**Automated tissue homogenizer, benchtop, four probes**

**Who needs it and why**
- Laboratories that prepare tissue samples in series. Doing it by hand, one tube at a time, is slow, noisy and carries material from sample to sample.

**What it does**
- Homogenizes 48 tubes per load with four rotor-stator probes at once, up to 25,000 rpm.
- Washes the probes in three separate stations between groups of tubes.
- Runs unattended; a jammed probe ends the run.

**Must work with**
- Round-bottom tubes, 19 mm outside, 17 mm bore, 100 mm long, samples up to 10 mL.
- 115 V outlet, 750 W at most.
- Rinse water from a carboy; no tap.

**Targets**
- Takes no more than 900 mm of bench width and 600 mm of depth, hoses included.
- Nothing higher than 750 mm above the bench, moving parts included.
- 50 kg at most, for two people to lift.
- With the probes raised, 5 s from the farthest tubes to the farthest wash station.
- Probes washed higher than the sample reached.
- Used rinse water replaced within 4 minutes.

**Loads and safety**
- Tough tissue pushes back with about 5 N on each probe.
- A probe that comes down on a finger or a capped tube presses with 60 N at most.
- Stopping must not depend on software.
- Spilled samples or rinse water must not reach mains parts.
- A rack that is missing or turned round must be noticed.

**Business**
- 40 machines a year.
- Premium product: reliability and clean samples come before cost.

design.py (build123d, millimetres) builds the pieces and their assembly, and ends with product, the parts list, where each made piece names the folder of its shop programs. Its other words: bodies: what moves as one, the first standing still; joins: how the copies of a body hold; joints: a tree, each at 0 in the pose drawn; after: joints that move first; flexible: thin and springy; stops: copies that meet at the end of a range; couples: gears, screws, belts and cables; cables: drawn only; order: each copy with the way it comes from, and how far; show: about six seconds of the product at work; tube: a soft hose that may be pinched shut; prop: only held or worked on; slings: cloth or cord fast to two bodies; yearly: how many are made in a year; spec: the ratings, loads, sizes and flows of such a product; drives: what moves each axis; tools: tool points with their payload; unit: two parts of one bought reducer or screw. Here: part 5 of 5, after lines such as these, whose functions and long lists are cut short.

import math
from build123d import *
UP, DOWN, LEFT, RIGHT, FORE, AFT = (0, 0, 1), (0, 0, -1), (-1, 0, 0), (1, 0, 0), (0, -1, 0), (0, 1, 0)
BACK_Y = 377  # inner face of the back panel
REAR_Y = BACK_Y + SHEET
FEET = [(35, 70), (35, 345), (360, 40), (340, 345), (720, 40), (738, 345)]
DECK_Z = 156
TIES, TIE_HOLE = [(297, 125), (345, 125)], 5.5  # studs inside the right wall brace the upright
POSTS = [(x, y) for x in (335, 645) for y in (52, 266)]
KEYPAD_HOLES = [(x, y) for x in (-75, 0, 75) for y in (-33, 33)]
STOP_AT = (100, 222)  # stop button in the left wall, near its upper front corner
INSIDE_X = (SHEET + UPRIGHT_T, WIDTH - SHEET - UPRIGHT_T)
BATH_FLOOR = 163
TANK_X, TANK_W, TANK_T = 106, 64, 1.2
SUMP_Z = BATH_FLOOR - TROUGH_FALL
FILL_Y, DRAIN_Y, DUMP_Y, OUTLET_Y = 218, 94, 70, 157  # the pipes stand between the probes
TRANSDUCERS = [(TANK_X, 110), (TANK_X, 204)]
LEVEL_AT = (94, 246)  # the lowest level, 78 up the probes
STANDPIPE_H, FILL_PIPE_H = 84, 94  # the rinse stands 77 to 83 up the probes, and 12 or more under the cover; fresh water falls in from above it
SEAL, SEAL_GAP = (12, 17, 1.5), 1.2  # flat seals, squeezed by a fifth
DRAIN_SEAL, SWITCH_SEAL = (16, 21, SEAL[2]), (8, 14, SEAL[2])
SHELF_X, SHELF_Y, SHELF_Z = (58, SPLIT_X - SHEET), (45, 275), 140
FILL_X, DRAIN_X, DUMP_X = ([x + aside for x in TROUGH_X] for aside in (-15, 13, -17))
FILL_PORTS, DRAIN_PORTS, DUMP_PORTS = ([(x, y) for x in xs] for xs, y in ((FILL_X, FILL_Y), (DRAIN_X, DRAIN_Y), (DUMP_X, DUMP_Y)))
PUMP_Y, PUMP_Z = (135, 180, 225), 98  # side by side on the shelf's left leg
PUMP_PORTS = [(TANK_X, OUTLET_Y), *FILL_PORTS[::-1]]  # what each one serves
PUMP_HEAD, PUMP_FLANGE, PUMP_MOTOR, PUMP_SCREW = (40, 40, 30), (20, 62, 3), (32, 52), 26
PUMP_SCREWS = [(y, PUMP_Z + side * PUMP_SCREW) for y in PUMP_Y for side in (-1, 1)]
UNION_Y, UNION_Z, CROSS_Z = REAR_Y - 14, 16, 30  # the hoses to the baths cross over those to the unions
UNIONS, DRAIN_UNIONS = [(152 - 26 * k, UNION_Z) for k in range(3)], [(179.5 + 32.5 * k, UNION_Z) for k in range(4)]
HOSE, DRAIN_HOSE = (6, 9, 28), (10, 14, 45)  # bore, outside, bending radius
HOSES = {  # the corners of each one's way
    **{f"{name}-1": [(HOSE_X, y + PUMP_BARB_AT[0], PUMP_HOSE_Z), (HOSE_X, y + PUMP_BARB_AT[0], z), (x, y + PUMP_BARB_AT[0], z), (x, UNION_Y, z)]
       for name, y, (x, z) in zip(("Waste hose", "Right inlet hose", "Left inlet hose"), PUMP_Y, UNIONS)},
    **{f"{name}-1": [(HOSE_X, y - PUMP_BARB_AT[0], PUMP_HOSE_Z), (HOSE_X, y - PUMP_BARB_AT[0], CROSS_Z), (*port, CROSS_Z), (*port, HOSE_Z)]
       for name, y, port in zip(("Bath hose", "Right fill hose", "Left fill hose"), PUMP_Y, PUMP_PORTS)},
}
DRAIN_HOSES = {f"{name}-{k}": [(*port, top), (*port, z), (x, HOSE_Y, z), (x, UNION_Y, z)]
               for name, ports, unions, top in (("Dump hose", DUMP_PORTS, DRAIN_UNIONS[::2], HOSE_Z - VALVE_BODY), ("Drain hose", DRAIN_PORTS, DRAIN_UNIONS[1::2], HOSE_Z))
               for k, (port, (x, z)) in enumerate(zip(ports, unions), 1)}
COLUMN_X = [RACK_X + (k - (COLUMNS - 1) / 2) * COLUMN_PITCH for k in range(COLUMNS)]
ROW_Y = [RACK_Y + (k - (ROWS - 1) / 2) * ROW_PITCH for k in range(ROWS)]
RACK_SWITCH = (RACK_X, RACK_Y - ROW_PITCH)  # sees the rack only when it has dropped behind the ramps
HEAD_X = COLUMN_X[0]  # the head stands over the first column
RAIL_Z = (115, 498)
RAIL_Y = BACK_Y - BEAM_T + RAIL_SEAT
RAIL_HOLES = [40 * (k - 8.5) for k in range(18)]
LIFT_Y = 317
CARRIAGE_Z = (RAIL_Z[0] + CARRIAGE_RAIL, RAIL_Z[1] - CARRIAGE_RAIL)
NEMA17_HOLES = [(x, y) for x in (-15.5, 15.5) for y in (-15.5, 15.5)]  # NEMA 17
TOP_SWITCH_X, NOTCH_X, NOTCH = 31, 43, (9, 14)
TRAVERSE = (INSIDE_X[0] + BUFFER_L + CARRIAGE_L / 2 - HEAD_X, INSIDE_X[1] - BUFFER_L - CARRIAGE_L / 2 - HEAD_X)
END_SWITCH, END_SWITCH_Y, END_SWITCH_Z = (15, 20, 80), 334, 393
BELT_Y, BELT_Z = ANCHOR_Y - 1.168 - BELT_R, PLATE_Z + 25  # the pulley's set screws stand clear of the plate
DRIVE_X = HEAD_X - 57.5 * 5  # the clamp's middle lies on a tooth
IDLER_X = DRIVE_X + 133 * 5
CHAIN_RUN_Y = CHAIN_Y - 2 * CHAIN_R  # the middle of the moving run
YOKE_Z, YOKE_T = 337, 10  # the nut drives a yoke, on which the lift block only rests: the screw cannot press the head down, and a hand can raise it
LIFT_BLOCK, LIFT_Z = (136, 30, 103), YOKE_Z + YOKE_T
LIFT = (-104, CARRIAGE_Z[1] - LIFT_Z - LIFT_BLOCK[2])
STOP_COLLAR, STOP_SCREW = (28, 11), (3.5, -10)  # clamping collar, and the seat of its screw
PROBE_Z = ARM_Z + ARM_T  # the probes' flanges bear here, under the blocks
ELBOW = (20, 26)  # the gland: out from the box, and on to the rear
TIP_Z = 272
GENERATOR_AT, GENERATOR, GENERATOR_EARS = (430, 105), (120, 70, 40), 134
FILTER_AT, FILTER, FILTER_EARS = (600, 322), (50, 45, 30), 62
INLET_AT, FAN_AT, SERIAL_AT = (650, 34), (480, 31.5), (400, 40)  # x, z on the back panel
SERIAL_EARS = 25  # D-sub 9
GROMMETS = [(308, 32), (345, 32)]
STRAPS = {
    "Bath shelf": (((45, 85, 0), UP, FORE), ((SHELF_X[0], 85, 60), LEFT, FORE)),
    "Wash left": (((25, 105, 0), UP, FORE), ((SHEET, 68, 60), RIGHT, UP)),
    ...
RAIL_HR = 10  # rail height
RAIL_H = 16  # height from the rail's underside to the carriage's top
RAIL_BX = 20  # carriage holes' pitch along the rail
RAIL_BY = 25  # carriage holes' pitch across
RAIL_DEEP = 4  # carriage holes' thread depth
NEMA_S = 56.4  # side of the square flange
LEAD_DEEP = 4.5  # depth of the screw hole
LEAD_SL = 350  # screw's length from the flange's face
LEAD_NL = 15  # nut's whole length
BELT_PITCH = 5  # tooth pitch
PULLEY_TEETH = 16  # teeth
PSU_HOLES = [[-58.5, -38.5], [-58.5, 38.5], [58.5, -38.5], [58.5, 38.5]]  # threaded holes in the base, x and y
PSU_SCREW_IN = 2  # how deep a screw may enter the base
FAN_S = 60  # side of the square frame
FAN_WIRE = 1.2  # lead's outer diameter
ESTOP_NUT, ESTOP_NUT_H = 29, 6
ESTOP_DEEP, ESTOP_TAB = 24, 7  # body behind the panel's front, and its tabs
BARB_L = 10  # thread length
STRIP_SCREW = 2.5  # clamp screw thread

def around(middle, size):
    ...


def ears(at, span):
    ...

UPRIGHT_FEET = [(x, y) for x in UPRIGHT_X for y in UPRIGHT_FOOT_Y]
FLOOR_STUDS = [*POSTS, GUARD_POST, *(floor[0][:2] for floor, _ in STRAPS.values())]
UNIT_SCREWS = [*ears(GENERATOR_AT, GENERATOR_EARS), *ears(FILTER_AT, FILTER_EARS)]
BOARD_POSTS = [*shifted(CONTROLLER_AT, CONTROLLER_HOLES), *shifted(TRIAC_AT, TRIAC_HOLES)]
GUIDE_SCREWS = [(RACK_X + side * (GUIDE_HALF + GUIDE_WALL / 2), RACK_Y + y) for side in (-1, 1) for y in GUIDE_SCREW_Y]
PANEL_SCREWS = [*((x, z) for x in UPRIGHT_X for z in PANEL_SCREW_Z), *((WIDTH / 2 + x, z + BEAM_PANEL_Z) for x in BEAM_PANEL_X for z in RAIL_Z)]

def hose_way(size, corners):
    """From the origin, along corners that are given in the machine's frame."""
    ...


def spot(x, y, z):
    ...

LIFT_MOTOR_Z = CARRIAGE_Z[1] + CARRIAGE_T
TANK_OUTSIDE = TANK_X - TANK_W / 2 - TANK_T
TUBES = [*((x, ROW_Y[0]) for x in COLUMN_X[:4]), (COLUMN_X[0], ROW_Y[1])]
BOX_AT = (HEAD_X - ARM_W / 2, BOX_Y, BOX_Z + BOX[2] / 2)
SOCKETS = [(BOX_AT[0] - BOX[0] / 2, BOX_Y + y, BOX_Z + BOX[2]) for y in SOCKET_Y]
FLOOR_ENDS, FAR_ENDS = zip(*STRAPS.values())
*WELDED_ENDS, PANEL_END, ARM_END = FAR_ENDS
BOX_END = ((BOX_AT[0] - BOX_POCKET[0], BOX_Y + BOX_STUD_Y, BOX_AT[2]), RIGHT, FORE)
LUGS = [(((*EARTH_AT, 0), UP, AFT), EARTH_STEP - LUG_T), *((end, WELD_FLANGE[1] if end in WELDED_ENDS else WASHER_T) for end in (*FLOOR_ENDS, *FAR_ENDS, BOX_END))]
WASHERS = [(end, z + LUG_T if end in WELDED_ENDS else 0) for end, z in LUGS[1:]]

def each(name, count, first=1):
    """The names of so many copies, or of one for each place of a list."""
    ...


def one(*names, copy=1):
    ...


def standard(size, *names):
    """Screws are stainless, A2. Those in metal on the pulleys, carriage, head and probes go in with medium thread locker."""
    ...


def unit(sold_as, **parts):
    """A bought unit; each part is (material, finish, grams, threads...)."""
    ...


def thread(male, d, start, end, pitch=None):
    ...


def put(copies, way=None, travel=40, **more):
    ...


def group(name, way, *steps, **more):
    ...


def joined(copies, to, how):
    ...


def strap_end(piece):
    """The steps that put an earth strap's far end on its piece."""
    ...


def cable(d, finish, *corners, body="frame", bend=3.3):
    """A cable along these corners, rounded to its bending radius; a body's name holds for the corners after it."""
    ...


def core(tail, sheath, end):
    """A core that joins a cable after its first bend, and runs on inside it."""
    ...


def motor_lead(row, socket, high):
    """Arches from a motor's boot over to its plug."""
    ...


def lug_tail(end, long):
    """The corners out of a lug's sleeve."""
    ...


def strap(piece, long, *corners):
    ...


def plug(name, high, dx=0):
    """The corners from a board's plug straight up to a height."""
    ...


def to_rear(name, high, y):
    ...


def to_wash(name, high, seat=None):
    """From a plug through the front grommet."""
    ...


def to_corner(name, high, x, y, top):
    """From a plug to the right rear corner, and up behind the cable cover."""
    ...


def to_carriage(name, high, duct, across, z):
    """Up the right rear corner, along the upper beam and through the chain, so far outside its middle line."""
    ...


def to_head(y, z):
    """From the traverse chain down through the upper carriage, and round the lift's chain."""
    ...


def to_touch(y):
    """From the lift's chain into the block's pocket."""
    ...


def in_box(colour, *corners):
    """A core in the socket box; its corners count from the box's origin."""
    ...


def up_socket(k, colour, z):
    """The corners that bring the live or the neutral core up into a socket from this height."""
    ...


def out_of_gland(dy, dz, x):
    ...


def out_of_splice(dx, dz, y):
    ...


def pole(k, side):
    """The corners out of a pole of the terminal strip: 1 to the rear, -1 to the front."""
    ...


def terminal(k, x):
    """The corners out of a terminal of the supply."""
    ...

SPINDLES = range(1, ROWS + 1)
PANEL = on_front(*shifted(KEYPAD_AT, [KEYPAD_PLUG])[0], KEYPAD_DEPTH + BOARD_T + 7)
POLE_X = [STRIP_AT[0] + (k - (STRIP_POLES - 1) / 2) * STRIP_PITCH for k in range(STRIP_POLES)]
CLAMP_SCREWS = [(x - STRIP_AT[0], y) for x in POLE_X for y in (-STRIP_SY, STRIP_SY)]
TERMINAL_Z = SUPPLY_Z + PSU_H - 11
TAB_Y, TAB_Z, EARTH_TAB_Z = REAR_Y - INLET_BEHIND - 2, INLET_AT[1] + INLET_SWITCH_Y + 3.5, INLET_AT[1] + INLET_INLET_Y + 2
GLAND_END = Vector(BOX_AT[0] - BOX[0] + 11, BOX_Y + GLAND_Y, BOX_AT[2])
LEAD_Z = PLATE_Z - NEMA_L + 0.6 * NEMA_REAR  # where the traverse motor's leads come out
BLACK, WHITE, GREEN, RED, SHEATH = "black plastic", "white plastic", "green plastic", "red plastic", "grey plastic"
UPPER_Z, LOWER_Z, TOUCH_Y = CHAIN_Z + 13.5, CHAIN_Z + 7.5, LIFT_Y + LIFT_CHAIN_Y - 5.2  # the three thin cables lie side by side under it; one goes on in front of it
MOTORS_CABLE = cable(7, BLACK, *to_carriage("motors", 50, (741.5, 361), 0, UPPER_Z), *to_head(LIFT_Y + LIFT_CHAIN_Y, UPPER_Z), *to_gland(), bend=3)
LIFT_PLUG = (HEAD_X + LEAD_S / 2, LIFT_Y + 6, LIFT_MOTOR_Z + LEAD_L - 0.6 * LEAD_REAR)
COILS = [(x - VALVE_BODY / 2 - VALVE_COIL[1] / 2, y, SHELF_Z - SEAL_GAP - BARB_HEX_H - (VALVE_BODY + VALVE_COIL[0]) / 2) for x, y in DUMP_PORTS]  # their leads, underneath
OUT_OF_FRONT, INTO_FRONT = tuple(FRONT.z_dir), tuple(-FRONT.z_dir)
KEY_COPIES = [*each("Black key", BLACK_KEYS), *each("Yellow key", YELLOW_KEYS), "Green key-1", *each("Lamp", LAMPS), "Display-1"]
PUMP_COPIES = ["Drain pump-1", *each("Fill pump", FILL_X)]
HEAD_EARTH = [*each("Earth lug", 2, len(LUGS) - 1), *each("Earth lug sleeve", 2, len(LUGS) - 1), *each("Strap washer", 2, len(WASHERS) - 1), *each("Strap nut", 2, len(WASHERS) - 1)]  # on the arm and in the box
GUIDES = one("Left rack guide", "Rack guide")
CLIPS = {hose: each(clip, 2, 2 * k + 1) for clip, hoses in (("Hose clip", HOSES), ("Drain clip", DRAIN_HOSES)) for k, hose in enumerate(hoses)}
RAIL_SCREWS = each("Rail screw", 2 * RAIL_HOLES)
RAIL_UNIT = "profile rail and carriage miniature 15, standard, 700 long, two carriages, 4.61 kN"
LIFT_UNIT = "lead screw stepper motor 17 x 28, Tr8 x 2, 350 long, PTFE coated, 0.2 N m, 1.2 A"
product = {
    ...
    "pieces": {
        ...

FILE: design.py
        **standard("ISO4026 M5x16", "Nose screw"), **standard("ISO4026 M3x4", "Drive screw"),
        **standard("ISO4032 M3", "Inlet nut"), **standard("ISO4032 M4", "Fan nut", "Earth nut", "Strap nut", "Tie nut"), **standard("ISO4035 M8x1", "Lift switch nut", "Rack switch nut", "Touch switch nut"),
        **standard("ISO4035 M12x1.5", "Level switch nut", "Union nut", "Gland nut"), **standard("ISO4035 M16x1.5", "Drain union nut"), **standard("ISO7089 M3", "Supply washer"), **standard("ISO7089 M4", "Tie washer"),
        **unit("serrated lock washer DIN 6798 A 4.3, stainless", Strap_washer=("stainless spring steel", "stainless steel", 0.15)),  # its teeth are left off
        **unit("serrated lock washer DIN 6798 A 4.3, stainless A2", Earth_washer=("stainless spring steel", "stainless steel", 0.15)),
        **unit("aluminium round spacer M3 x 15, plain, outside 6", Supply_spacer=("aluminium", "aluminium", 0.82)), **unit("aluminium round spacer M3 x 8, plain, outside 6", Strip_spacer=("aluminium", "aluminium", 0.44)),
        **standard("CLINCH M2.5", "Strip nut"), **standard("CLINCH M5", "Foot nut"),
        **unit("blind clinch nut M3, closed end, stainless", Deck_nut=("stainless steel 303", "stainless steel", 0.8, thread(False, 3, -0.9, 7))),
        **standard("CLINCH M4", "Arm nut", "Wash cover nut", "Console nut", "Carrier nut", "Cable cover nut", "Hatch nut"),
        **{name: {"bought": f"CLINCH M{d}", "material": "hardened stainless steel A286", "finish": "stainless steel"}
           for name, d in (("Tank nut", 3), ("Pump nut", 4), ("Shelf nut", 4), ("Shelf side nut", 4), ("Guard nut", 4))},  # type SP, for stainless sheet to HRB 90
        **standard("STANDOFF M3x12", "Board standoff"), **standard("STANDOFF M3x10", "Bracket standoff"), **standard("STANDOFF M3x8", "Keypad standoff"), **standard("STANDOFF M4x12", "Unit standoff"), **standard("STANDOFF M4x8", "Deck standoff"),
        **standard("STUD M4x12", "Floor stud", "Back panel stud", "Arm stud", "Box stud"), **standard("STUD M4x16", "Earth stud"),
        **unit("weld stud M4 x 8, ISO 13918 PT, stainless A2", Strap_stud=("stainless steel 304", "stainless steel", 0.7, thread(True, 4, 2, 8))),
        **unit("weld stud M4 x 16, ISO 13918 PT, stainless A2", Tie_stud=("stainless steel 304", "stainless steel", 1.4, thread(True, 4, 2, 16))),
        **unit("grooved pin 4 x 12, ISO 8741, stainless", Rack_pin=("stainless steel 303", "stainless steel", 1.2)),
        **unit("elbow cable gland M12 x 1.5, long thread, for 4 to 7.5 mm", Gland=("PA6", "black plastic", 8, thread(True, 12, 0, -11))),
        **unit("rubber grommet for a 20 mm hole, 20 x 15, 1.5 mm panel", Grommet=("rubber", "black rubber", 1.9)),
        **{name: {"bought": f"flat seal {size[0]} x {size[1]} x {size[2]}, EPDM rubber {hardness}", "material": f"EPDM rubber {hardness}", "finish": "black rubber", "grams": 0.2}
           for name, size, hardness in (("Tank seal", SEAL, 70), ("Barb seal", SEAL, 80), ("Drain seal", DRAIN_SEAL, 80), ("Rack switch seal", SWITCH_SEAL, 70))},  # the rack switch's thread also takes sealant
        **unit("EPDM rubber strip 8 x 12, self-adhesive, 335 long", Dam=("rubber EPDM", "black rubber", 38)),
        **unit("closed-cell EPDM foam tape 8 x 2.5, self-adhesive, 243 long", Deck_seal=("foam", "black rubber", 0.8)),
        **unit("closed-cell EPDM foam tape 8 x 3, self-adhesive, 22 long", Left_deck_tape=("foam", "#c9cbc7 rubber", 0.1)), **unit("closed-cell EPDM foam tape 8 x 3, self-adhesive, 266 long", Right_deck_tape=("foam", "#c9cbc7 rubber", 1)),
        **standard("BEARING 608", "Screw bearing inner", "Screw bearing outer", "Pulley bearing inner", "Pulley bearing outer"),
        **{name: {"bought": "BEARING 685", "material": "stainless steel 420"} for name in ("Probe bearing inner", "Probe bearing outer")},
        **unit("nylon button head screw M4 x 20", Collar_screw=("PA6", "#f6efcf plastic", 0.4, thread(True, 4, 0, -20))),
        **unit("ptfe washer M5, 5.1 x 6.9 x 1", Thrust_washer=("PTFE", "white plastic", 0.04)),
        **unit("rubber foot 30 x 15, screw hole M5, 21 kg", Foot=("rubber", "black rubber", 9.88), Foot_washer=("zinc steel", "zinc steel", 0.8)),
        **unit(RAIL_UNIT, Rail=("bearing steel", "ground steel", 742),
               Rail_block=("bearing steel", "ground steel", 59, *(thread(False, 3, (x, y, RAIL_H), (x, y, RAIL_H - RAIL_DEEP)) for x in around(0, RAIL_BX) for y in around(0, RAIL_BY)))),
        **unit("rubber bumper 20 x 20, stud M4 x 5", Buffer=("rubber", "black rubber", 10, thread(True, 4, 0, -5))),
        **unit("inductive proximity switch, block 15 x 20 x 80, factor 1, 8 mm range on aluminium too, NPN, 24 V 10 mA", End_switch=("ABS", "white plastic", 35)),
        **unit("inductive proximity switch M8 x 1, flush, factor 1, 2 mm range on aluminium too, NPN, 24 V 10 mA, 2 m lead", Lift_switch=("stainless steel", "stainless steel", 12, thread(True, 8, 0, -36))),
        **unit("inductive proximity switch M8 x 1, flush, factor 1, 2 mm range on aluminium too, NPN, 24 V 10 mA, 3 m lead for chains", Touch_switch=("stainless steel", "stainless steel", 12, thread(True, 8, 0, -36))),
        **unit("inductive proximity switch M8 x 1, flush, factor 1, 2 mm range, NPN, 24 V 10 mA, 0.5 m lead", Rack_switch=("stainless steel", "stainless steel", 12, thread(True, 8, 0, -36))),
        **unit("NEMA stepper motor 23, 56 x 56, shaft 8 x 45 with a flat, 1.2 N m, 2 A", Traverse_motor=("die-cast aluminium", "aluminium", 105.8),
               Traverse_motor_stator=("laminated steel", "black paint", 584.8), Traverse_motor_shaft=("stainless steel 303", "ground steel", 19)),
        **unit("timing pulley HTD 5M, 16 teeth, 15 mm belt, bore 8", Pulley=("aluminium 6061", "aluminium", 23.8, thread(False, 4, (4, 0, 4), (8.5, 0, 4)), thread(False, 4, (0, 4, 4), (0, 8.5, 4))),
               Pulley_set_screws=("steel 45H", "black steel", 0.64, thread(True, 4, (4, 0, 4), (8, 0, 4)), thread(True, 4, (0, 3.5, 4), (0, 7.5, 4)))),
        **unit("toothed idler pulley HTD 5M, 16 teeth, 15 mm belt, on two ball bearings, bore 5", Idler=("aluminium 6061", "aluminium", 20), Idler_sleeve=("bearing steel", "ground steel", 9)),
        "Belt": {"bought": "timing belt round-tooth 5 mm, 15 wide, endless, 1410 long, 282 teeth", "material": "rubber", "finish": "black rubber", "grams": 72, "flexible": True},
        **unit("clamping shaft collar 12 x 28 x 11, slit, stainless", Stop_collar=("stainless steel 303", "stainless steel", 38, thread(False, 4, *((x, STOP_SCREW[1], STOP_COLLAR[1] / 2) for x in (-0.6, -9.5))))),
        **unit(LIFT_UNIT, Lift_motor=("die-cast aluminium", "aluminium", 54, *(thread(False, 3, (*p, 0), (*p, -LEAD_DEEP)) for p in NEMA17_HOLES)), Lift_motor_stator=("laminated steel", "black paint", 105),
               Lift_screw=("stainless steel 304", "black paint", 117, thread(True, 8, 3, LEAD_SL, 2)), Lift_nut=("brass", "brass", 14, thread(False, 8, -5, LEAD_NL - 5, 2))),
        **unit("linear ball bush 12 x 21 x 30, standard, 410 N", Ball_bush=("bearing steel", "ground steel", 32)),
        **unit("wrapped composite bush 12 x 14 x 10", Yoke_bush=("mild steel strip with sintered bronze and PTFE lining", "tin-plated steel", 3.06)),  # its joint is left off
        **unit("bore circlip DIN 472 21 x 1, groove 22 x 1.1", Circlip=("spring steel", "blackened spring steel", 0.9)),
        **unit("cable chain 14 x 19, radius 35, 28 links of 15, with end brackets", Cable_chain=("PA6", "black plastic", 57)),
        **unit("cable chain 14 x 19, radius 35, 17 links of 15, with flange and foot", Lift_chain=("PA6", "black plastic", 37)),
        **unit("closed-end crimp splice, insulated, for 2.5 to 6 mm2 in all, 300 V 30 A", Neutral_splice=("PA6 V0", "white plastic", 1.2)),
        **unit("universal motor 115 V, 125 W, 25000 rpm, hand-held homogenizer drive with fan and thermal cut-out", Spindle_motor=("PA6-GF30", "black plastic", 310), Spindle_rotor=("laminated steel", "ground steel", 148),
               Spindle_fan=("PA6-GF30", "white plastic", 2)),
        **unit("M12 power socket, S-coded, 630 V 12 A, front mount M12 x 1.5", Motor_socket=("brass", "nickel", 14, thread(True, 12, 0, -7), thread(True, 12, 6, 14, 1))),
        **unit("M12 power plug, S-coded, 630 V 12 A, moulded", Motor_plug=("TPU", "black plastic", 16, thread(False, 12, 6, 14, 1))),
        **unit("ultrasonic transducer 40 kHz 35 W", Transducer=("aluminium", "aluminium", 210)),
        **unit("ultrasonic generator 115 V 70 W, 40 kHz, cased", Ultrasonic_generator=("aluminium", "aluminium", 420)),
        **unit("mains filter 250 V 10 A, cased", Mains_filter=("steel", "tin", 130)),
        **unit("weld-in hose nipple, hose 6 mm, 47 long, stainless", Tank_outlet=("stainless steel 304", "blackened steel", 11)),
        **unit("bulkhead hose union M12 x 1.5, hose 6 mm", Union=("PP", "white plastic", 3, thread(True, 12, 0, -12))),
        **unit("bulkhead hose union M16 x 1.5, hose 10 mm", Drain_union=("PP", "white plastic", 5, thread(True, 16, 0, -12))),
        **unit("hose tail M16 x 1.5, hose 10 mm, straight", Drain_barb=("PP", "white plastic", 4, thread(True, 16, -1.5, -BARB_L))),
        **unit("optical level switch M12 x 1.5, NPN, 24 V 20 mA, flanged", Level_switch=("PPSU", "black plastic", 6, thread(True, 12, 0, -12))),
        **unit("hose barb fitting M12x1.5, hose 6 mm, straight, brass", Hose_barb=("brass", "brass", 22.8, thread(True, 12, -1.5, -BARB_L))),
        **{copy[:-2]: {"bought": f"silicone hose {size[0]} x {size[1]}, {5 * round(hose_way(size, way).length / 5)} long", "material": "silicone", "finish": "clear", "flexible": True, "tube": size[1]}
           for size, hoses in ((HOSE, HOSES), (DRAIN_HOSE, DRAIN_HOSES)) for copy, way in hoses.items()},
        **unit("spring band hose clip 9, reusable", Hose_clip=("stainless spring steel", "stainless steel", 1)),  # drawn closed and without its ears
        **unit("stepless ear clamp 15.7, closing to 13.2", Drain_clip=("stainless steel 304", "stainless steel", 1.5)),
        **unit("solenoid drain valve 24 V 6 W, shut at rest, direct acting from no pressure, EPDM diaphragm, bore 8, M16 x 1.5 to hose 10 mm", Dump_valve=("PP", "black plastic", 115, thread(True, 16, -1.5, -BARB_L))),
        **{name: {"bought": "peristaltic pump 0.4 L/min, 24 V 10 W, panel mount, pull-off head, tube 4.8 bore, hose 6 mm", "material": "PP", "finish": "dark grey plastic", "grams": 230} for name in ("Drain pump", "Fill pump")},
        **unit("mushroom stop switch for a 22 mm hole in 1.5 sheet, latching, 2 NC, 24 V 6 A", Stop_button=("pa6", "black plastic", 14, thread(True, 22, -13, -0.5, 1.5)), Stop_button_head=("pa6", "red plastic", 14),
               Stop_button_nut=("pa6", "grey plastic", 4, thread(False, 22, 0, ESTOP_NUT_H, 1.5))),
        **unit("tactile switch 6 x 6 with round cap, black, 12 V 50 mA", Black_key=("PBT", "black plastic", 0.6)),
        **unit("tactile switch 6 x 6 with round cap, yellow, 12 V 50 mA", Yellow_key=("PBT", "#d9cf55 plastic", 0.6)),
        **unit("tactile switch 6 x 6 with round cap, green, 12 V 50 mA", Green_key=("PBT", "#2f6b22 plastic", 0.6)),
        **unit("LED 3 mm on a spacer, green, 20 mA", Lamp=("epoxy", "#4c5a45 plastic", 0.2)),
        **unit("LED dot-matrix display module, 16 characters, red, I2C, 5 V 0.3 A", Display=("epoxy", "#6e0f16 plastic", 18)),
        "Sample tube": {"bought": "sample tube, round bottom, 19 x 100, bore 17", "material": "PS", "finish": "clear", "grams": 6, "prop": True},
        **unit("IEC appliance inlet with switch and fuse T8A, C14, 10 A, screwed", Mains_inlet=("pa6", "black plastic", 28), Mains_rocker=("pc", "red plastic", 1.5)),
        **unit("axial fan 60 x 60 x 25, 24 V 2 W, 38 m3/h", Fan=("pbt, glass-filled", "black plastic", 37.7), Fan_rotor=("pbt, glass-filled", "dark grey plastic", 26)),
        **unit("D-sub 9 socket, panel mount, tapped M3", Serial_socket=("steel", "nickel", 9, *(thread(False, 3, (*p, 0), (*p, -4)) for p in ears((0, 0), SERIAL_EARS)))),
        **unit("enclosed power supply 24 V 150 W, 6.5 A, 159 x 97 x 30", Supply=("aluminium", "aluminium", 480, *(thread(False, 3, (*p, 0), (*p, PSU_SCREW_IN)) for p in PSU_HOLES)), Supply_cover=("pc", "clear", 2)),
        **unit("terminal strip, 6 poles, 2.5 mm2, 450 V, 24 A", Terminal_strip=("pa6", "white plastic", 5.3), Terminal_tubes=("brass", "brass", 5.8, *(thread(False, STRIP_SCREW, (*p, 4.8), (*p, 5.6)) for p in CLAMP_SCREWS)),
               Terminal_screws=("zinc steel", "zinc steel", 2.3, *(thread(True, STRIP_SCREW, (*p, 9.7), (*p, 4.8)) for p in CLAMP_SCREWS))),
        **unit("crimp ring terminal M4, red, 0.5-1.5 mm2", Earth_lug=("copper, tinned", "tin", 0.6), Earth_lug_sleeve=("pvc", "red plastic", 0.07)),
    },
    "bodies": {
        "frame": ["Floor plate-1"],
        "carriage": [*each("Carriage", 2), *each("Rail block", 4), *each("Carriage screw", 16), *each("Anchor screw", 2), *each("Clamp screw", 4), *each("Guide rod", 2), *each("Rod screw", 4),
                     *each("Lift motor screw", 4), *each("Bracket screw", 2), *each("Bracket standoff", 2), *each("Chain end screw", 2), "Lift chain-1", *each("Chain flange screw", 2),
                     *one("Belt anchor", "Belt clamp", "Stop collar", "Stop collar screw", "Lift motor", "Lift motor stator", "Screw bearing outer", "Lift switch", "Lift switch nut", "Chain bracket")],
        "yoke": [*one("Lift yoke", "Lift nut"), *each("Lift nut screw", 4), *each("Yoke bush", 2)],
        "head": [*one("Lift block", "Touch switch", "Touch switch nut", "Arm", "Socket box", "Gland", "Gland nut", "Arm stud", "Box stud", "Box gasket", "Neutral splice", "Chain foot screw"), *HEAD_EARTH,
                 *each("Bush spacer", 2), *each("Arm dowel", 2), *each("Arm nut", 2), *each("Box screw", 2), *each("Block screw", 8), *each("Collar screw", 16),
                 *(copy for name in ("Ball bush", "Circlip", "Arm screw", "Motor socket", "Motor plug", "Spindle block", "Motor collar", "Nose screw", "Spindle motor", "Lock screw",
                                     "Probe collar", "Stator tube", "Lower bush", "Probe bearing outer") for copy in each(name, 4))],
        "pulley": one("Traverse motor shaft", "Pulley", "Pulley set screws", "Pulley bearing inner"),
        "idler": one("Idler"),
        "lift screw": one("Lift screw", "Screw bearing inner"),
        **{f"rotor {k}": one("Spindle rotor", "Spindle fan", "Drive collar", "Drive screw", "Rotor shaft", "Knife", "Thrust washer", "Probe bearing inner", copy=k) for k in SPINDLES},
    },
    "joins": [
        # Clinch parts and weld studs go in before their sheet is coated, with masked threads; the order puts them into the finished sheet
        *joined([*each("Foot nut", FEET), *each("Unit standoff", UNIT_SCREWS), *each("Strip nut", 2), *each("Board standoff", BOARD_POSTS), *each("Floor stud", FLOOR_STUDS), "Earth stud-1"], "Floor plate-1", "press"),
        *joined([*each("Shelf nut", 4), *each("Shelf side nut", 2), *each("Pump nut", PUMP_SCREWS)], "Bath shelf-1", "press"), *joined([*each("Wash cover nut", 2), *each("Hatch nut", 4)], "Wash left-1", "press"), *joined(each("Guard nut", 4), "Guard end-1", "press"),
        *([stud, f"{piece}-1", "weld"] for stud, piece in zip(each("Strap stud", WELDED_ENDS), STRAPS)), *joined(each("Tie stud", TIES), "Console-1", "weld"),  # capacitor discharge, which leaves the outside unmarked
        *joined(each("Console nut", 4), "Console-1", "press"),
        *joined([*each("Carrier nut", 3), *each("Keypad standoff", KEYPAD_HOLES)], "Keypad carrier-1", "press"), *joined(each("Deck nut", GUIDE_SCREWS), "Deck-1", "press"),
        ["Deck standoff-1", "Deck bracket-1", "press"], ["Deck bracket-1", "Deck-1", "weld"],  # two spots, dressed flush
        ["Box stud-1", "Socket box-1", "press"], *joined(each("Yoke bush", 2), "Lift yoke-1", "press"),
        *joined(each("Cable cover nut", 2), "Cable cover-1", "press"), *joined([*each("Arm nut", 2), "Arm stud-1"], "Arm-1", "press"), *joined(each("Bracket standoff", 2), "Chain bracket-1", "press"), ["Back panel stud-1", "Back panel-1", "press"],
        *joined(each("Tank nut", 2), "Tank left-1", "press"), *joined(each("Tank nut", 2, 3), "Tank right-1", "press"),
        *joined(one("Tank left", "Tank right", "Tank outlet"), "Tank wrap-1", "weld"),  # TIG, tight all round
        *joined(one("Wash left", "Wash right"), "Wash cover-1", "weld"),  # TIG, dressed flush
        *joined(each("Transducer", 2), "Tank wrap-1", "glue"),  # epoxy
        *([f"{a}-1", f"{b}-1", "glue"] for a, b in (("Dam", "Floor plate"), ("Bath gasket", "Wash cover"), ("Deck seal", "Wash right"), ("Left deck tape", "Deck"), ("Right deck tape", "Deck"),
                                                    ("Guard kerb", "Guard"), ("Keypad spacer", "Console"), ("Keypad overlay", "Keypad spacer"))),  # self-adhesive
        ["Neutral splice-1", "Socket box-1", "rests"],
        *([dowel, f"Beam-{k // 2 % 2 + 1}", "press"] for k, dowel in enumerate(each("Beam dowel", 8))), *joined(each("Arm dowel", 2), "Lift block-1", "press"),
        *joined(one("Rack middle", "Rack floor"), "Rack top-1", "weld"), ["Rack floor-1", "Rack middle-1", "weld"],  # TIG stitches, dressed flush
        *(["Rack floor-1", guide, "rests"] for guide in GUIDES), *joined(each("Sample tube", TUBES), "Rack floor-1", "rests"),
        *([pin, guide, "press"] for pin, guide in zip(each("Rack pin", 2), GUIDES)),
        *joined(KEY_COPIES, "Keypad board-1", "solder"),
        *([clip, hose, "clamp"] for hose, clips in CLIPS.items() for clip in clips),
        *([hose, fitting, "press"] for hose, *fittings in zip(HOSES, 2 * PUMP_COPIES, [*each("Union", UNIONS), "Tank outlet-1", *each("Hose barb", 2)[::-1]]) for fitting in fittings),  # stretched over the barbs
        ["Stop collar-1", "Guide rod-1", "clamp"], *joined(each("Grommet", GROMMETS), "Guard end-1", "snap"),
        *joined(each("Circlip", 4), "Lift block-1", "snap"),
        ["Screw bearing outer-1", "Carriage-1", "press"], ["Pulley bearing outer-1", "Pulley bracket-1", "press"],
        # The inner rings are close sliding fits: the lift screw's and the motor shaft's ends float in their bearings, and a rotor shaft pulls out for cleaning
        ["Screw bearing inner-1", "Lift screw-1", "press"], ["Pulley bearing inner-1", "Traverse motor shaft-1", "press"],
        *([f"{a}-{k}", f"{b}-{k}", how] for k in SPINDLES for a, b, how in (("Stator tube", "Probe collar", "weld"),  # TIG
                                                                            ("Lower bush", "Stator tube", "press"), ("Probe bearing outer", "Probe collar", "press"), ("Probe bearing inner", "Rotor shaft", "press"))),
    ],
    "joints": [
        {"name": "traverse", "type": "slide", "on": "frame", "moves": "carriage", "at": spot(HEAD_X, RAIL_Y - RAIL_HR, RAIL_Z[0]), "axis": RIGHT, "range": TRAVERSE},
        {"name": "lift", "type": "slide", "on": "carriage", "moves": "yoke", "at": spot(HEAD_X, LIFT_Y, YOKE_Z), "axis": UP, "range": LIFT},
        {"name": "relief", "type": "slide", "on": "yoke", "moves": "head", "at": spot(HEAD_X, LIFT_Y, LIFT_Z), "axis": UP, "range": (0, LIFT[1] - LIFT[0]), "after": {"lift": LIFT[0]}},  # its weight keeps the head on the yoke
        *({"name": f"spindle {k}", "type": "hinge", "on": "head", "moves": f"rotor {k}", "at": spot(HEAD_X, y, PROBE_Z), "axis": DOWN} for k, y in zip(SPINDLES, ROW_Y)),
        {"name": "pulley", "type": "hinge", "on": "frame", "moves": "pulley", "at": spot(DRIVE_X, BELT_Y, BELT_Z), "axis": UP},
        {"name": "idler", "type": "hinge", "on": "frame", "moves": "idler", "at": spot(IDLER_X, BELT_Y, BELT_Z), "axis": UP},
        {"name": "lift screw", "type": "hinge", "on": "carriage", "moves": "lift screw", "at": spot(HEAD_X, LIFT_Y, LIFT_MOTOR_Z), "axis": UP},
    ],
    "stops": [
        {"joint": "traverse", "at": TRAVERSE[0], "between": ["Carriage-1", "Buffer-1"]}, {"joint": "traverse", "at": TRAVERSE[1], "between": ["Carriage-1", "Buffer-2"]},
        {"joint": "lift", "at": LIFT[0], "between": ["Lift yoke-1", "Stop collar-1"]}, {"joint": "lift", "at": LIFT[1], "between": ["Lift block-1", "Carriage-2"]},
        {"joint": "relief", "at": 0, "between": ["Lift block-1", "Lift yoke-1"]}, {"joint": "relief", "at": LIFT[1] - LIFT[0], "between": ["Lift block-1", "Carriage-2"]},
    ],
    "couples": [
        {"follows": "pulley", "drive": "traverse", "ratio": -360 / (PULLEY_TEETH * BELT_PITCH), "between": ["Pulley-1", "Belt clamp-1"], "belt": "Belt-1"},
        {"follows": "idler", "drive": "pulley", "between": ["Idler-1", "Pulley-1"], "belt": "Belt-1"},
        {"follows": "lift screw", "drive": "lift", "ratio": -360 / 2, "between": ["Lift screw-1", "Lift nut-1"], "unit": True},
    ],
    "slings": [["Cable chain-1", "frame", "carriage"], ["Lift chain-1", "carriage", "head"]],
    "drives": [
        {"joint": "traverse", "by": ["Traverse motor-1", "Traverse motor shaft-1"], "rated": 60, "peak": 90, "speed": 150},
        {"joint": "lift", "by": ["Lift motor-1", "Lift screw-1"], "rated": 110, "peak": 140, "speed": 20},
        *({"joint": f"spindle {k}", "by": one("Spindle motor", "Spindle rotor", copy=k), "rated": 0.03, "peak": 0.1, "speed": 25000 * 6} for k in SPINDLES),
    ],
    "tools": [{"on": f"Stator tube-{k}", "at": spot(HEAD_X, y, TIP_Z), "payload_kg": 0.5} for k, y in zip(SPINDLES, ROW_Y)],
    # 115 V AC, 7 A at most: inlet with its fuse and switch in the live core, filter, terminal strip; from there to the supply and the spindle board.
    #   Spindle board: fuse 6.3 A, varistor, stop relay; then for each of the four motors (1.1 A; six-core chain cable, socket box with the neutral's splice, own lead) a fuse T1.25A, a solid-state relay with its snubber
    #   and a current sensor; and a relay for the ultrasonic generator (0.6 A), which feeds both transducers. The motors start softly, one after the other, so that only one at a time draws its peak (2 to 3.7 A).
    #   The controller works each motor's speed out from its current and firing angle, and ends the run if one draws over 1.6 A for a second (a jam) or none at all.
    #   Earth: from the inlet to its own stud in the floor plate and to the supply; a strap of 1 mm2 from the floor plate to each outer cover and the bath shelf, and a core of the chain cable (0.06 ohm) to the arm,
    #   and on to the socket box with its four sockets.
    #   Uprights, beams, guard, tank, hatch and cable cover are bonded by their screws, which bear on bare metal. The spindle motors are double insulated.
    # 24 V DC, 6.5 A, from the supply to the controller board, fused 4 A: two stepper drivers with heat sinks (traverse 2 A; lift set to 0.6 A, 0.1 N m, so that it stalls at 110 to 140 N), three pump outputs (0.4 A each),
    #   two valve outputs (0.25 A each; four cores, of which two go on to the second valve), the fan (0.1 A), and inputs for the left, right, top, touch, rack and level switches (three cores each).
    #   The probes press down with the head's 53 N at most. When the yoke has left the block by 1.5 mm the touch switch opens, and the controller stops the spindles and raises the yoke again.
    #   The relays that feed the stepper drivers, the pumps, the valves and the spindle board are held through the stop button and a latch. The green key sets it; the stop key under it drops it, by wire and not through the processor.
    # 5 V DC, 1 A, from a converter on the controller board: processor, serial port, the keypad board (five cores) and the spindle board's inputs; the cable to that board (twelve cores) also brings back its four current signals.
    # Cables are tied to adhesive mounts and to the chain's end brackets, and the inlet's tabs take insulated receptacles; these are not drawn
    "cables": [
        *(cable(2.4, colour, (INLET_AT[0] + dx, TAB_Y, TAB_Z), (INLET_AT[0] + dx, y, TAB_Z), (INLET_AT[0] + dx, y, 20), (FILTER_AT[0] + FILTER[0] / 2, y, 20)) for colour, dx, y in ((BLACK, -4, 330), (WHITE, 4, 314))),
        cable(2.4, GREEN, (INLET_AT[0], TAB_Y, EARTH_TAB_Z - 1), (INLET_AT[0], 336, EARTH_TAB_Z - 1), *lug_tail(LUGS[0][0], 10)[::-1]),
        cable(2.4, GREEN, (INLET_AT[0], TAB_Y, EARTH_TAB_Z + 1), (INLET_AT[0], 339, EARTH_TAB_Z + 1), (632, 326, 42), (562, 326, 42), (POLE_X[4], 334, 24), *pole(4, 1)[::-1]),
        strap("Back panel", 45), strap("Bath shelf", 12), strap("Wash left", 36, (25, 50, 225), (25, 68, 225)), strap("Console", 30), strap("Deck", 15, (715, 135, 120)),
        strap("Hood", 18, (736, 300, 14), (736, 351, 14), (736, 351, 510)),
        cable(2.4, BLACK, (575, 340, 24), (POLE_X[0], 340, 24), *pole(0, 1)[::-1]),
        cable(2.4, WHITE, (575, 333, 24), (POLE_X[2], 333, 24), *pole(2, 1)[::-1]),
        *(cable(2.4, colour, *pole(k, -1), (x, 255, TERMINAL_Z), *terminal(end, x)[::-1]) for colour, k, end, x in ((BLACK, 0, 6, 522), (WHITE, 2, 5, 531), (GREEN, 4, 4, 542))),
        *(cable(2.4, colour, *pole(k, -1), (POLE_X[k] + 8, 262, 42), *plug("mains", 42, dx)[::-1]) for colour, k, dx in ((BLACK, 0, -4), (WHITE, 2, 4))),
        cable(5, BLACK, *plug("generator", 60), (512, 125, 60), (512, 125, 25), (GENERATOR_AT[0] + GENERATOR[0] / 2, 125, 25)),
        cable(4, BLACK, (GENERATOR_AT[0] - GENERATOR[0] / 2, 125, 20), (324, 125, 20), (324, 320, 20), (324, *GROMMETS[1]), (270, *GROMMETS[1]), (142, GROMMETS[1][0], 57), (142, 204, 57), (142, 204, 132), (TANK_X + 17.5, 204, 132)),
        cable(4, BLACK, *((x, y, 132) for (_, y), xs in zip(TRANSDUCERS, ((TANK_X - 17.5, 70), (70, TANK_X - 17.5))) for x in xs)),
        *(cable(2.4, colour, *terminal(end, 518), (527 + dx, 165, 40), *plug("supply", 40, dx)[::-1]) for colour, end, dx in ((RED, 1, -2), (BLACK, 2, 2))),
        cable(5, SHEATH, *plug("spindles", 35), *plug("control", 35)[::-1]),
        cable(4, SHEATH, *plug("keypad", 75), PANEL),
        cable(4, SHEATH, *to_wash("traverse", 46, 0), (230, BELT_Y, 26), (99, BELT_Y, 26), (83, BELT_Y, LEAD_Z), (DRIVE_X + NEMA_S / 2, BELT_Y, LEAD_Z)),
        cable(4, SHEATH, *to_wash("stop", 51, 2), (230, 291, 51), (130, 291, 51), (100, 281, 51), (45, 281, 51), (45, 281, STOP_AT[1]), (45, *STOP_AT), (ESTOP_DEEP + 2, *STOP_AT)),
        cable(3.5, SHEATH, *to_wash("level", 46, 3), (230, 291, 46), (130, 291, 46), (100, 281, 46), (25, 281, 46), (25, 281, LEVEL_AT[1]), (25, *LEVEL_AT), (TANK_OUTSIDE + TANK_T + SEAL_GAP - 20, *LEVEL_AT)),
        *(cable(4, SHEATH, *to_wash(f"pump {k + 1}", 42, seat), (127 + 5 * k, 304 - 4 * k, 41), (127 + 5 * k, y, 41), (127 + 5 * k, y, PUMP_Z), (SHELF_X[0] + PUMP_MOTOR[1], y, PUMP_Z))
          for k, (y, seat) in enumerate(zip(PUMP_Y, (1, 5, 4)))),
        cable(4, SHEATH, *to_wash("valves", 57), (205, GROMMETS[0][0], 57), (205, 110, 57), (COILS[1][0] + 8, DUMP_Y, 57), Vector(COILS[1]) + (8, 0, 0)),
        cable(4, SHEATH, Vector(COILS[1]) - (8, 0, 0), *((x, y, 76) for x, y in ((COILS[1][0] - 8, DUMP_Y), (DUMP_X[0], DUMP_Y - 22), (COILS[0][0], DUMP_Y))), COILS[0]),  # two of its cores go on to the other valve
        *(cable(FAN_WIRE, colour, *(Vector(p) + (d, 0, d) for p in (*to_rear("fan", 46, 347), (FAN_AT[0] + 38, 347, 46), (FAN_AT[0] + 38, BACK_Y - 0.7, FAN_AT[1]), (FAN_AT[0] + FAN_S / 2 - 1, BACK_Y - 0.7, FAN_AT[1]))))
          for colour, d in ((RED, -0.62), (BLACK, 0.62))),
        cable(4, SHEATH, *to_rear("serial", 52, 330), (430, 330, 52), (SERIAL_AT[0], 330, SERIAL_AT[1]), (SERIAL_AT[0], BACK_Y - 10, SERIAL_AT[1])),
        cable(3, SHEATH, *plug("rack", 70), (*RACK_SWITCH, 70), (*RACK_SWITCH, DECK_Z - 36)),
        cable(3, SHEATH, *to_corner("left", 40, 736.5, 361, 465), (INSIDE_X[0] + 7, 361, 465), (INSIDE_X[0] + 7, END_SWITCH_Y + END_SWITCH[1] / 2, 465)),
        cable(3, SHEATH, *to_corner("right", 40, 746, 357, 465), (746, END_SWITCH_Y + END_SWITCH[1] / 2, 465)),
        cable(3, SHEATH, *to_carriage("top", 59, (736.5, 355), 0, LOWER_Z), *((HEAD_X + TOP_SWITCH_X, LIFT_Y, z) for z in (LOWER_Z, CARRIAGE_Z[1] + 40.5))),
        cable(4, SHEATH, *to_carriage("lift", 55, (741.5, 355), 3.5, LOWER_Z)[:-1], (HEAD_X + 10, CHAIN_RUN_Y - 3.5, LOWER_Z), *((HEAD_X + 50, LIFT_PLUG[1], z) for z in (UPPER_Z + 2, LIFT_PLUG[2])), LIFT_PLUG),
        cable(3, SHEATH, *to_carriage("touch", 45, (741.5, 351), -3, LOWER_Z), *to_head(TOUCH_Y, LOWER_Z), *to_touch(TOUCH_Y)),
        MOTORS_CABLE,
        in_box(BLACK, *out_of_gland(-1, -1.7, -4), (-5, 14, -8.3), (-6, -56, -8.3), *up_socket(0, BLACK, -8.3)),
        in_box(BLACK, *out_of_gland(-2, 0, -6), (-8, 14, -6), *up_socket(1, BLACK, -6)),
        in_box(BLACK, *out_of_gland(-1, 1.7, -7), *up_socket(2, BLACK, -3)),
        in_box(BLACK, *out_of_gland(2, 0, -6), *up_socket(3, BLACK, -3)),
        in_box(WHITE, *out_of_gland(1, -1.7, -7.5), (-10.5, 16, -8.5), *out_of_splice(0, -2, -20)[::-1]),
        in_box(WHITE, *out_of_splice(1.9, -0.6, -32), (-2.5, -32, -5.85), (-2.5, -56, -5.85), *up_socket(0, WHITE, -5.85)),
        in_box(WHITE, *out_of_splice(1.2, 1.6, -38), *up_socket(1, WHITE, -3.65)),
        in_box(WHITE, *out_of_splice(-1.2, 1.6, 0), *up_socket(2, WHITE, -3.65)),
        in_box(WHITE, *out_of_splice(-1.9, -0.6, 0), (-13, 22, -7), *up_socket(3, WHITE, -7)),
        cable(1.9, GREEN, *lug_tail(BOX_END, 3), *(Vector(BOX_AT) + c for c in ((-4, 44, 6), (-3, 32, 6))), *lug_tail(ARM_END, 6)[::-1], body="head"),
        core(cable(1.9, GREEN, *lug_tail(STRAPS["Arm"][0], 10), (682, 262, 40)), MOTORS_CABLE,
             cable(1.9, GREEN, GLAND_END + (-11 - ELBOW[0], 10, 0), GLAND_END + (-11 - ELBOW[0], 0, 0), GLAND_END + (11, 0, 0), *lug_tail(ARM_END, 8)[::-1], body="head")),
        *(motor_lead(*lead) for lead in zip(ROW_Y, SOCKETS, (622, 624, 627, 617))),
    ],
    "order": [
        *group("floor", None, put("Floor plate-1"), put(each("Foot nut", FEET), UP),
               put([*each("Unit standoff", UNIT_SCREWS), *each("Strip nut", 2), *each("Board standoff", BOARD_POSTS), *each("Floor stud", FLOOR_STUDS), "Earth stud-1"], DOWN),
               put([*each("Foot", FEET), *each("Foot washer", FEET)], DOWN), put(each("Foot screw", FEET), DOWN), put("Dam-1", UP)),

        *group("tower", UP, put("Left upright-1"), put(each("Beam", 2), RIGHT), put(each("Beam dowel", 4), LEFT), put(each("Beam screw", 4), LEFT),
               put("Right upright-1", RIGHT), put(each("Beam dowel", 4, 5), RIGHT), put(each("Beam screw", 4, 5), RIGHT),
               put([*each("Rail", 2), *each("Rail block", 4)], FORE), put([copy for copy, x in zip(RAIL_SCREWS, 2 * RAIL_HOLES) if x > 60], FORE),
               put([copy for copy, x in zip(RAIL_SCREWS, 2 * RAIL_HOLES) if x <= 60], FORE, aside={copy: [240, 0, 0] for copy in each("Rail block", 4)}),
               group("traverse drive", DOWN, put(one("Traverse motor", "Traverse motor stator", "Traverse motor shaft")), put(one("Pulley", "Pulley set screws"), UP), put("Motor plate-1", UP), put(each("Traverse motor screw", 4), DOWN)),
               put(each("Plate screw", 2), DOWN),
               group("idler", DOWN, put("Idler plate-1"), put(one("Idler", "Idler sleeve"), UP), put("Idler screw-1", UP)),
               put("Belt-1", in_place="wound"),  # endless: it passes the flanges while the idler's plate is still loose and the motor slid inward
               put(each("Plate screw", 2, 3), DOWN),
               group("outboard bearing", UP, put("Pulley bracket-1"), put(one("Pulley bearing inner", "Pulley bearing outer"), UP)), put(each("Pulley bracket screw", 2), UP), put("Jack screw-1", LEFT),
               put("Buffer-1", RIGHT), put("Buffer-2", LEFT), put("End switch-1", RIGHT), put(each("End switch screw", 2), RIGHT), put("End switch-2", LEFT), put(each("End switch screw", 2, 3), LEFT)),
        put(each("Upright screw", UPRIGHT_FEET), DOWN),
        *group("lift unit", FORE, put("Carriage-2"), put(one("Lift motor", "Lift motor stator", "Lift screw"), UP), put(each("Lift motor screw", 4), DOWN),
               put(each("Guide rod", 2), DOWN), put(each("Rod screw", 2, 3), UP),
               group("slide", DOWN, put("Lift block-1"), put(each("Circlip", 2), DOWN), put(each("Ball bush", 2), UP), put(each("Bush spacer", 2), UP), put(each("Ball bush", 2, 3), UP), put(each("Circlip", 2, 3), UP),
                     put("Touch switch-1", DOWN), put("Touch switch nut-1", path=[[0, 0, 29], [0, 40, 0]]), put(each("Arm dowel", 2), FORE)),
               group("yoke", DOWN, put("Lift yoke-1"), put(each("Yoke bush", 2), UP), put("Lift nut-1", UP), put(each("Lift nut screw", 4), UP)),
               put("Stop collar-1", DOWN), put("Stop collar screw-1", RIGHT),
               group("lower carriage", DOWN, put("Carriage-1"), put(one("Screw bearing inner", "Screw bearing outer"), UP)), put(each("Rod screw", 2), DOWN),
               put("Belt anchor-1", FORE), put(each("Anchor screw", 2), FORE), path=[[0, 0, 26], [0, -120, 0]]),
        # The upper blocks' screws are tightened last, after a run from end to end
        put(each("Carriage screw", 16), FORE), put("Belt clamp-1", path=[[0, -4, 0], [0, 0, -40], [0, -80, 0]]), put(each("Clamp screw", 4), FORE),
        put("Lift switch-1", UP), put("Lift switch nut-1", UP), put("Lift chain-1", path=[[160, 0, 0], [0, -360, 0]]), put(each("Chain flange screw", 2), DOWN), put("Chain foot screw-1", AFT),
        *group("chain end", UP, put("Chain bracket-1"), put(each("Bracket standoff", 2), AFT)), put(each("Bracket screw", 2), UP),
        put("Chain shelf-1", FORE), put(each("Chain shelf screw", 2), path=[[15, 0, 0], [0, 0, -25], [0, -360, 0]]), put(each("Chain shelf screw", 2, 3), path=[[-15, 0, 0], [0, 0, -25], [0, -360, 0]]),
        put("Cable chain-1", UP), put(each("Chain screw", 2), UP), put(each("Chain end screw", 2), FORE),
        put([*each("Supply spacer", 4), *each("Strip spacer", 2)], UP), put(one("Supply", "Supply cover"), UP), put(each("Supply washer", 4), DOWN), put(each("Supply screw", 4), DOWN),
        put(one("Ultrasonic generator", "Mains filter"), UP), put(each("Unit screw", 4), UP),
        put(one("Terminal strip", "Terminal tubes", "Terminal screws"), UP), put(each("Strip screw", 2), UP),
        put("Earth washer-1", UP), put("Earth nut-1", UP), put(one("Earth lug", "Earth lug sleeve"), UP), put("Earth washer-2", UP), put("Earth nut-2", UP),
        put(each("Strap washer", FLOOR_ENDS), UP), *(put(one("Earth lug", "Earth lug sleeve", copy=k + 2), UP) for k in range(len(STRAPS))), put(each("Strap nut", FLOOR_ENDS), UP),
        *group("guard end", FORE, put("Guard end-1"), put(each("Guard nut", 2), UP, 10), put(each("Guard nut", 2, 3), DOWN, 10), put(each("Grommet", GROMMETS), LEFT)),
        put(each("Guard end screw", 2), DOWN), put("Guard post-1", UP, 12),
        put(one("Controller board", "Spindle board"), UP), put(each("Board screw", BOARD_POSTS), UP),
        *group("back", AFT, put("Back panel-1"), strap_end("Back panel"), put(one("Mains inlet", "Mains rocker"), AFT), put(each("Inlet screw", 2), AFT), put(each("Inlet nut", 2), FORE),
               put(one("Fan", "Fan rotor"), FORE), put(each("Fan nut", 2), LEFT), put(each("Fan nut", 2, 3), RIGHT), put(each("Fan screw", 4), AFT), put("Serial socket-1", FORE), put(each("Serial screw", 2), AFT),
               put(each("Drain union", DRAIN_UNIONS), AFT), put(each("Drain union nut", DRAIN_UNIONS), FORE), put(each("Union", UNIONS), AFT), put(each("Union nut", UNIONS), FORE),
               group("duct", FORE, put("Cable cover-1"), put(each("Cable cover nut", 2), FORE)), put(each("Cable cover screw", 2), AFT)),
        put(each("Panel screw", PANEL_SCREWS), AFT),
        *group("guard", None, put("Guard-1"), put("Guard kerb-1", UP), path=[[0, -95, 0], [0, 0, 220]]),
        *(step for name in ("Guard washer", "Guard screw") for step in (put(each(name, 2), path=[[0, 0, 10], [-70, 0, 0], [0, 0, 220], [0, -360, 0]]), put(f"{name}-3", path=[[0, 0, 220], [0, -360, 0]]))),
        *group("baths", UP, put("Bath shelf-1"), put(each("Shelf nut", 4), UP), put(each("Shelf side nut", 2), LEFT), put(each("Pump nut", PUMP_SCREWS), RIGHT), strap_end("Bath shelf"),
               group("tank", UP, group("left side", None, put("Tank left-1"), put(each("Tank nut", 2), UP)), put("Tank wrap-1", RIGHT),
                     group("right side", RIGHT, put("Tank right-1"), put(each("Tank nut", 2, 3), UP)),
                     put("Tank outlet-1", DOWN), put("Tank seal-1", RIGHT, 10),
                     put("Level switch-1", path=[[25, 0, 0], [0, 0, 60]]), put("Level switch nut-1", LEFT), put(each("Transducer", 2), DOWN)),
               put(each("Tank screw", 4), DOWN), put("Trough-1", UP), put(each("Trough screw", 4), DOWN), put([*each("Barb seal", 2), *each("Drain seal", 4)], DOWN),
               put([*each("Hose barb", 2), *each("Drain barb", 2)], DOWN), put(each("Dump valve", 2), DOWN), put([*each("Standpipe", 2), *each("Fill pipe", 2)], UP),
               put(PUMP_COPIES, LEFT), put(each("Pump screw", PUMP_SCREWS), LEFT)),
        put(each("Shelf screw", 4), DOWN),
        # The hoses go in through the shelf's open ends and the window in its leg. Their clips are slipped on beforehand
        *(step for hose, clips in CLIPS.items() for step in (put(hose, in_place="threaded"), put(clips, along=hose))),
        *group("wash housing", UP, put("Wash cover-1"), put("Wash left-1", LEFT), put("Wash right-1", RIGHT), put(each("Wash cover nut", 2), UP), put(each("Hatch nut", 4), RIGHT), strap_end("Wash left"), put("Bath gasket-1", DOWN),
               put(one("Stop button", "Stop button head"), LEFT), put(one("Stop button nut"), RIGHT)),
        put(each("Wash cover screw", 2), DOWN), put("Wash side screw-1", LEFT), put(each("Wash right screw", 2), RIGHT), put("Hatch-1", LEFT), put(each("Hatch screw", 4), LEFT),
        put(each("Deck post", POSTS), UP),
        *group("console", None, put("Console-1"), put(each("Console nut", 4), UP), put(each("Tie stud", TIES), LEFT), strap_end("Console"),
               group("keypad", AFT, put("Keypad carrier-1"), put(each("Carrier nut", 2), UP), put("Carrier nut-3", INTO_FRONT), put(each("Keypad standoff", KEYPAD_HOLES), OUT_OF_FRONT),
                     group("keys", INTO_FRONT, put("Keypad board-1"), put(KEY_COPIES, OUT_OF_FRONT)), put(each("Keypad screw", KEYPAD_HOLES), INTO_FRONT)),
               put("Front screw-1", OUT_OF_FRONT), put("Keypad spacer-1", OUT_OF_FRONT), put("Keypad overlay-1", OUT_OF_FRONT), path=[[20, 0, 0], [0, -400, 0]]),
        put([*each("Console screw", 4), *each("Carrier screw", 2)], DOWN),
        *(put(each(name, TIES), path=[[-45, 0, 0], [0, 0, 150], [0, -360, 0]]) for name in ("Tie washer", "Tie nut")),
        put("Deck seal-1", UP),
        *group("deck", UP, put("Deck-1"), put(each("Deck nut", GUIDE_SCREWS), DOWN), group("deck bracket", DOWN, put("Deck bracket-1"), put("Deck standoff-1", LEFT)),
               strap_end("Deck"), put(one("Left deck tape", "Right deck tape"), DOWN),
               put("Rack switch-1", DOWN), put("Rack switch nut-1", UP), put("Rack switch seal-1", DOWN), put("Rack switch nut-2", DOWN),
               put(GUIDES, UP), put(each("Guide screw", GUIDE_SCREWS), UP), put(each("Rack pin", 2), UP)),
        put(each("Deck washer", POSTS), UP), put(each("Deck screw", POSTS), UP), put("Side screw-1", RIGHT),
        *group("hood", UP, put("Hood-1"), strap_end("Hood"), travel=100), put(each("Hood screw", 4), AFT),
        *group("arm", FORE, put("Arm-1"), put(each("Arm nut", 2), RIGHT), strap_end("Arm"),
               put("Box gasket-1", LEFT),
               group("box", LEFT, put("Socket box-1"), put("Box stud-1", LEFT), put(f"Strap washer-{len(WASHERS)}", RIGHT), put(one("Earth lug", "Earth lug sleeve", copy=len(LUGS)), RIGHT), put(f"Strap nut-{len(WASHERS)}", RIGHT),
                     put("Gland-1", LEFT), put("Gland nut-1", RIGHT), put(each("Motor socket", 4), UP), put("Neutral splice-1", RIGHT)), put(each("Box screw", 2), LEFT)),
        put(each("Arm screw", 4), FORE), put(each("Spindle block", 4), UP), put(each("Block screw", 8), DOWN),
        *(step for k in SPINDLES for step in group(f"motor {k}", UP, put(f"Motor collar-{k}"), put(one("Spindle motor", "Spindle rotor", "Spindle fan", copy=k), UP), put(f"Nose screw-{k}", AFT))),
        put(each("Collar screw", 16), UP), put(each("Motor plug", 4), UP),
        *(step for k in SPINDLES for step in group(
            f"probe {k}", None, put(f"Probe collar-{k}"), put(f"Stator tube-{k}", DOWN), put(one("Probe bearing inner", "Probe bearing outer", copy=k), UP), put(f"Lower bush-{k}", DOWN),
            put(f"Rotor shaft-{k}", DOWN), put(f"Knife-{k}", DOWN), put(f"Thrust washer-{k}", UP), put(f"Drive collar-{k}", UP), put(f"Drive screw-{k}", RIGHT), path=[[0, 0, -55], [100, 0, 0], [0, -300, 0]])),
        put(each("Lock screw", 4), RIGHT),
        *group("rack", None, put("Rack top-1"), put("Rack middle-1", DOWN), put("Rack floor-1", DOWN), put(each("Sample tube", TUBES), UP), path=[[0, 0, 4], [0, -280, 0]]),
    ],
    "show": [
        {"move": {"lift": LIFT[0] + 2}, "seconds": 1},
        {"move": {"lift": LIFT[0] + 35, **{f"spindle {k}": 1440 for k in SPINDLES}}, "seconds": 0.6, "steady": True},
        {"move": {"lift": LIFT[0] + 2, **{f"spindle {k}": 2880 for k in SPINDLES}}, "seconds": 0.6, "steady": True},
        {"move": {"lift": 0}, "seconds": 0.8},
        {"move": {"traverse": TANK_X - HEAD_X}, "seconds": 1},
        {"move": {"lift": -80, **{f"spindle {k}": 4320 for k in SPINDLES}}, "seconds": 0.7},
        {"move": {"lift": 0}, "seconds": 0.6},
        {"move": {"traverse": COLUMN_X[-1] - HEAD_X}, "seconds": 1.5},
        {"move": {"traverse": 0}, "seconds": 1},
    ],
    # A trough holds 1 L. Its valve dumps it through the floor in 20 s while the pump sluices it, and it is full again 2.5 min later, while the probes work on the next column.
    "spec": {
        "grams": 45000, "volts": 115, "watts": 750,
        "flows": [
            {"of": "water", "bar": 0, "bore": 3.5, "in": spot(TANK_X, OUTLET_Y, BATH_FLOOR), "out": spot(UNIONS[0][0], REAR_Y + 17, UNION_Z)},
            *({"of": "water", "bar": 0, "bore": 3.5, "in": spot(x, REAR_Y + 17, z), "out": spot(*port, BATH_FLOOR + FILL_PIPE_H - 2)} for (x, z), port in zip(UNIONS[1:], PUMP_PORTS[1:])),
            *({"of": "water", "bar": 0, "bore": 7, "in": spot(*port, SUMP_Z + STANDPIPE_H - 2), "out": spot(x, REAR_Y + 17, z)} for (x, z), port in zip(DRAIN_UNIONS[1::2], DRAIN_PORTS)),
            *({"of": "water", "bar": 0, "bore": 7, "in": spot(*port, SUMP_Z - 2), "out": spot(x, REAR_Y + 17, z)} for (x, z), port in zip(DRAIN_UNIONS[::2], DUMP_PORTS)),
        ],
    },
}
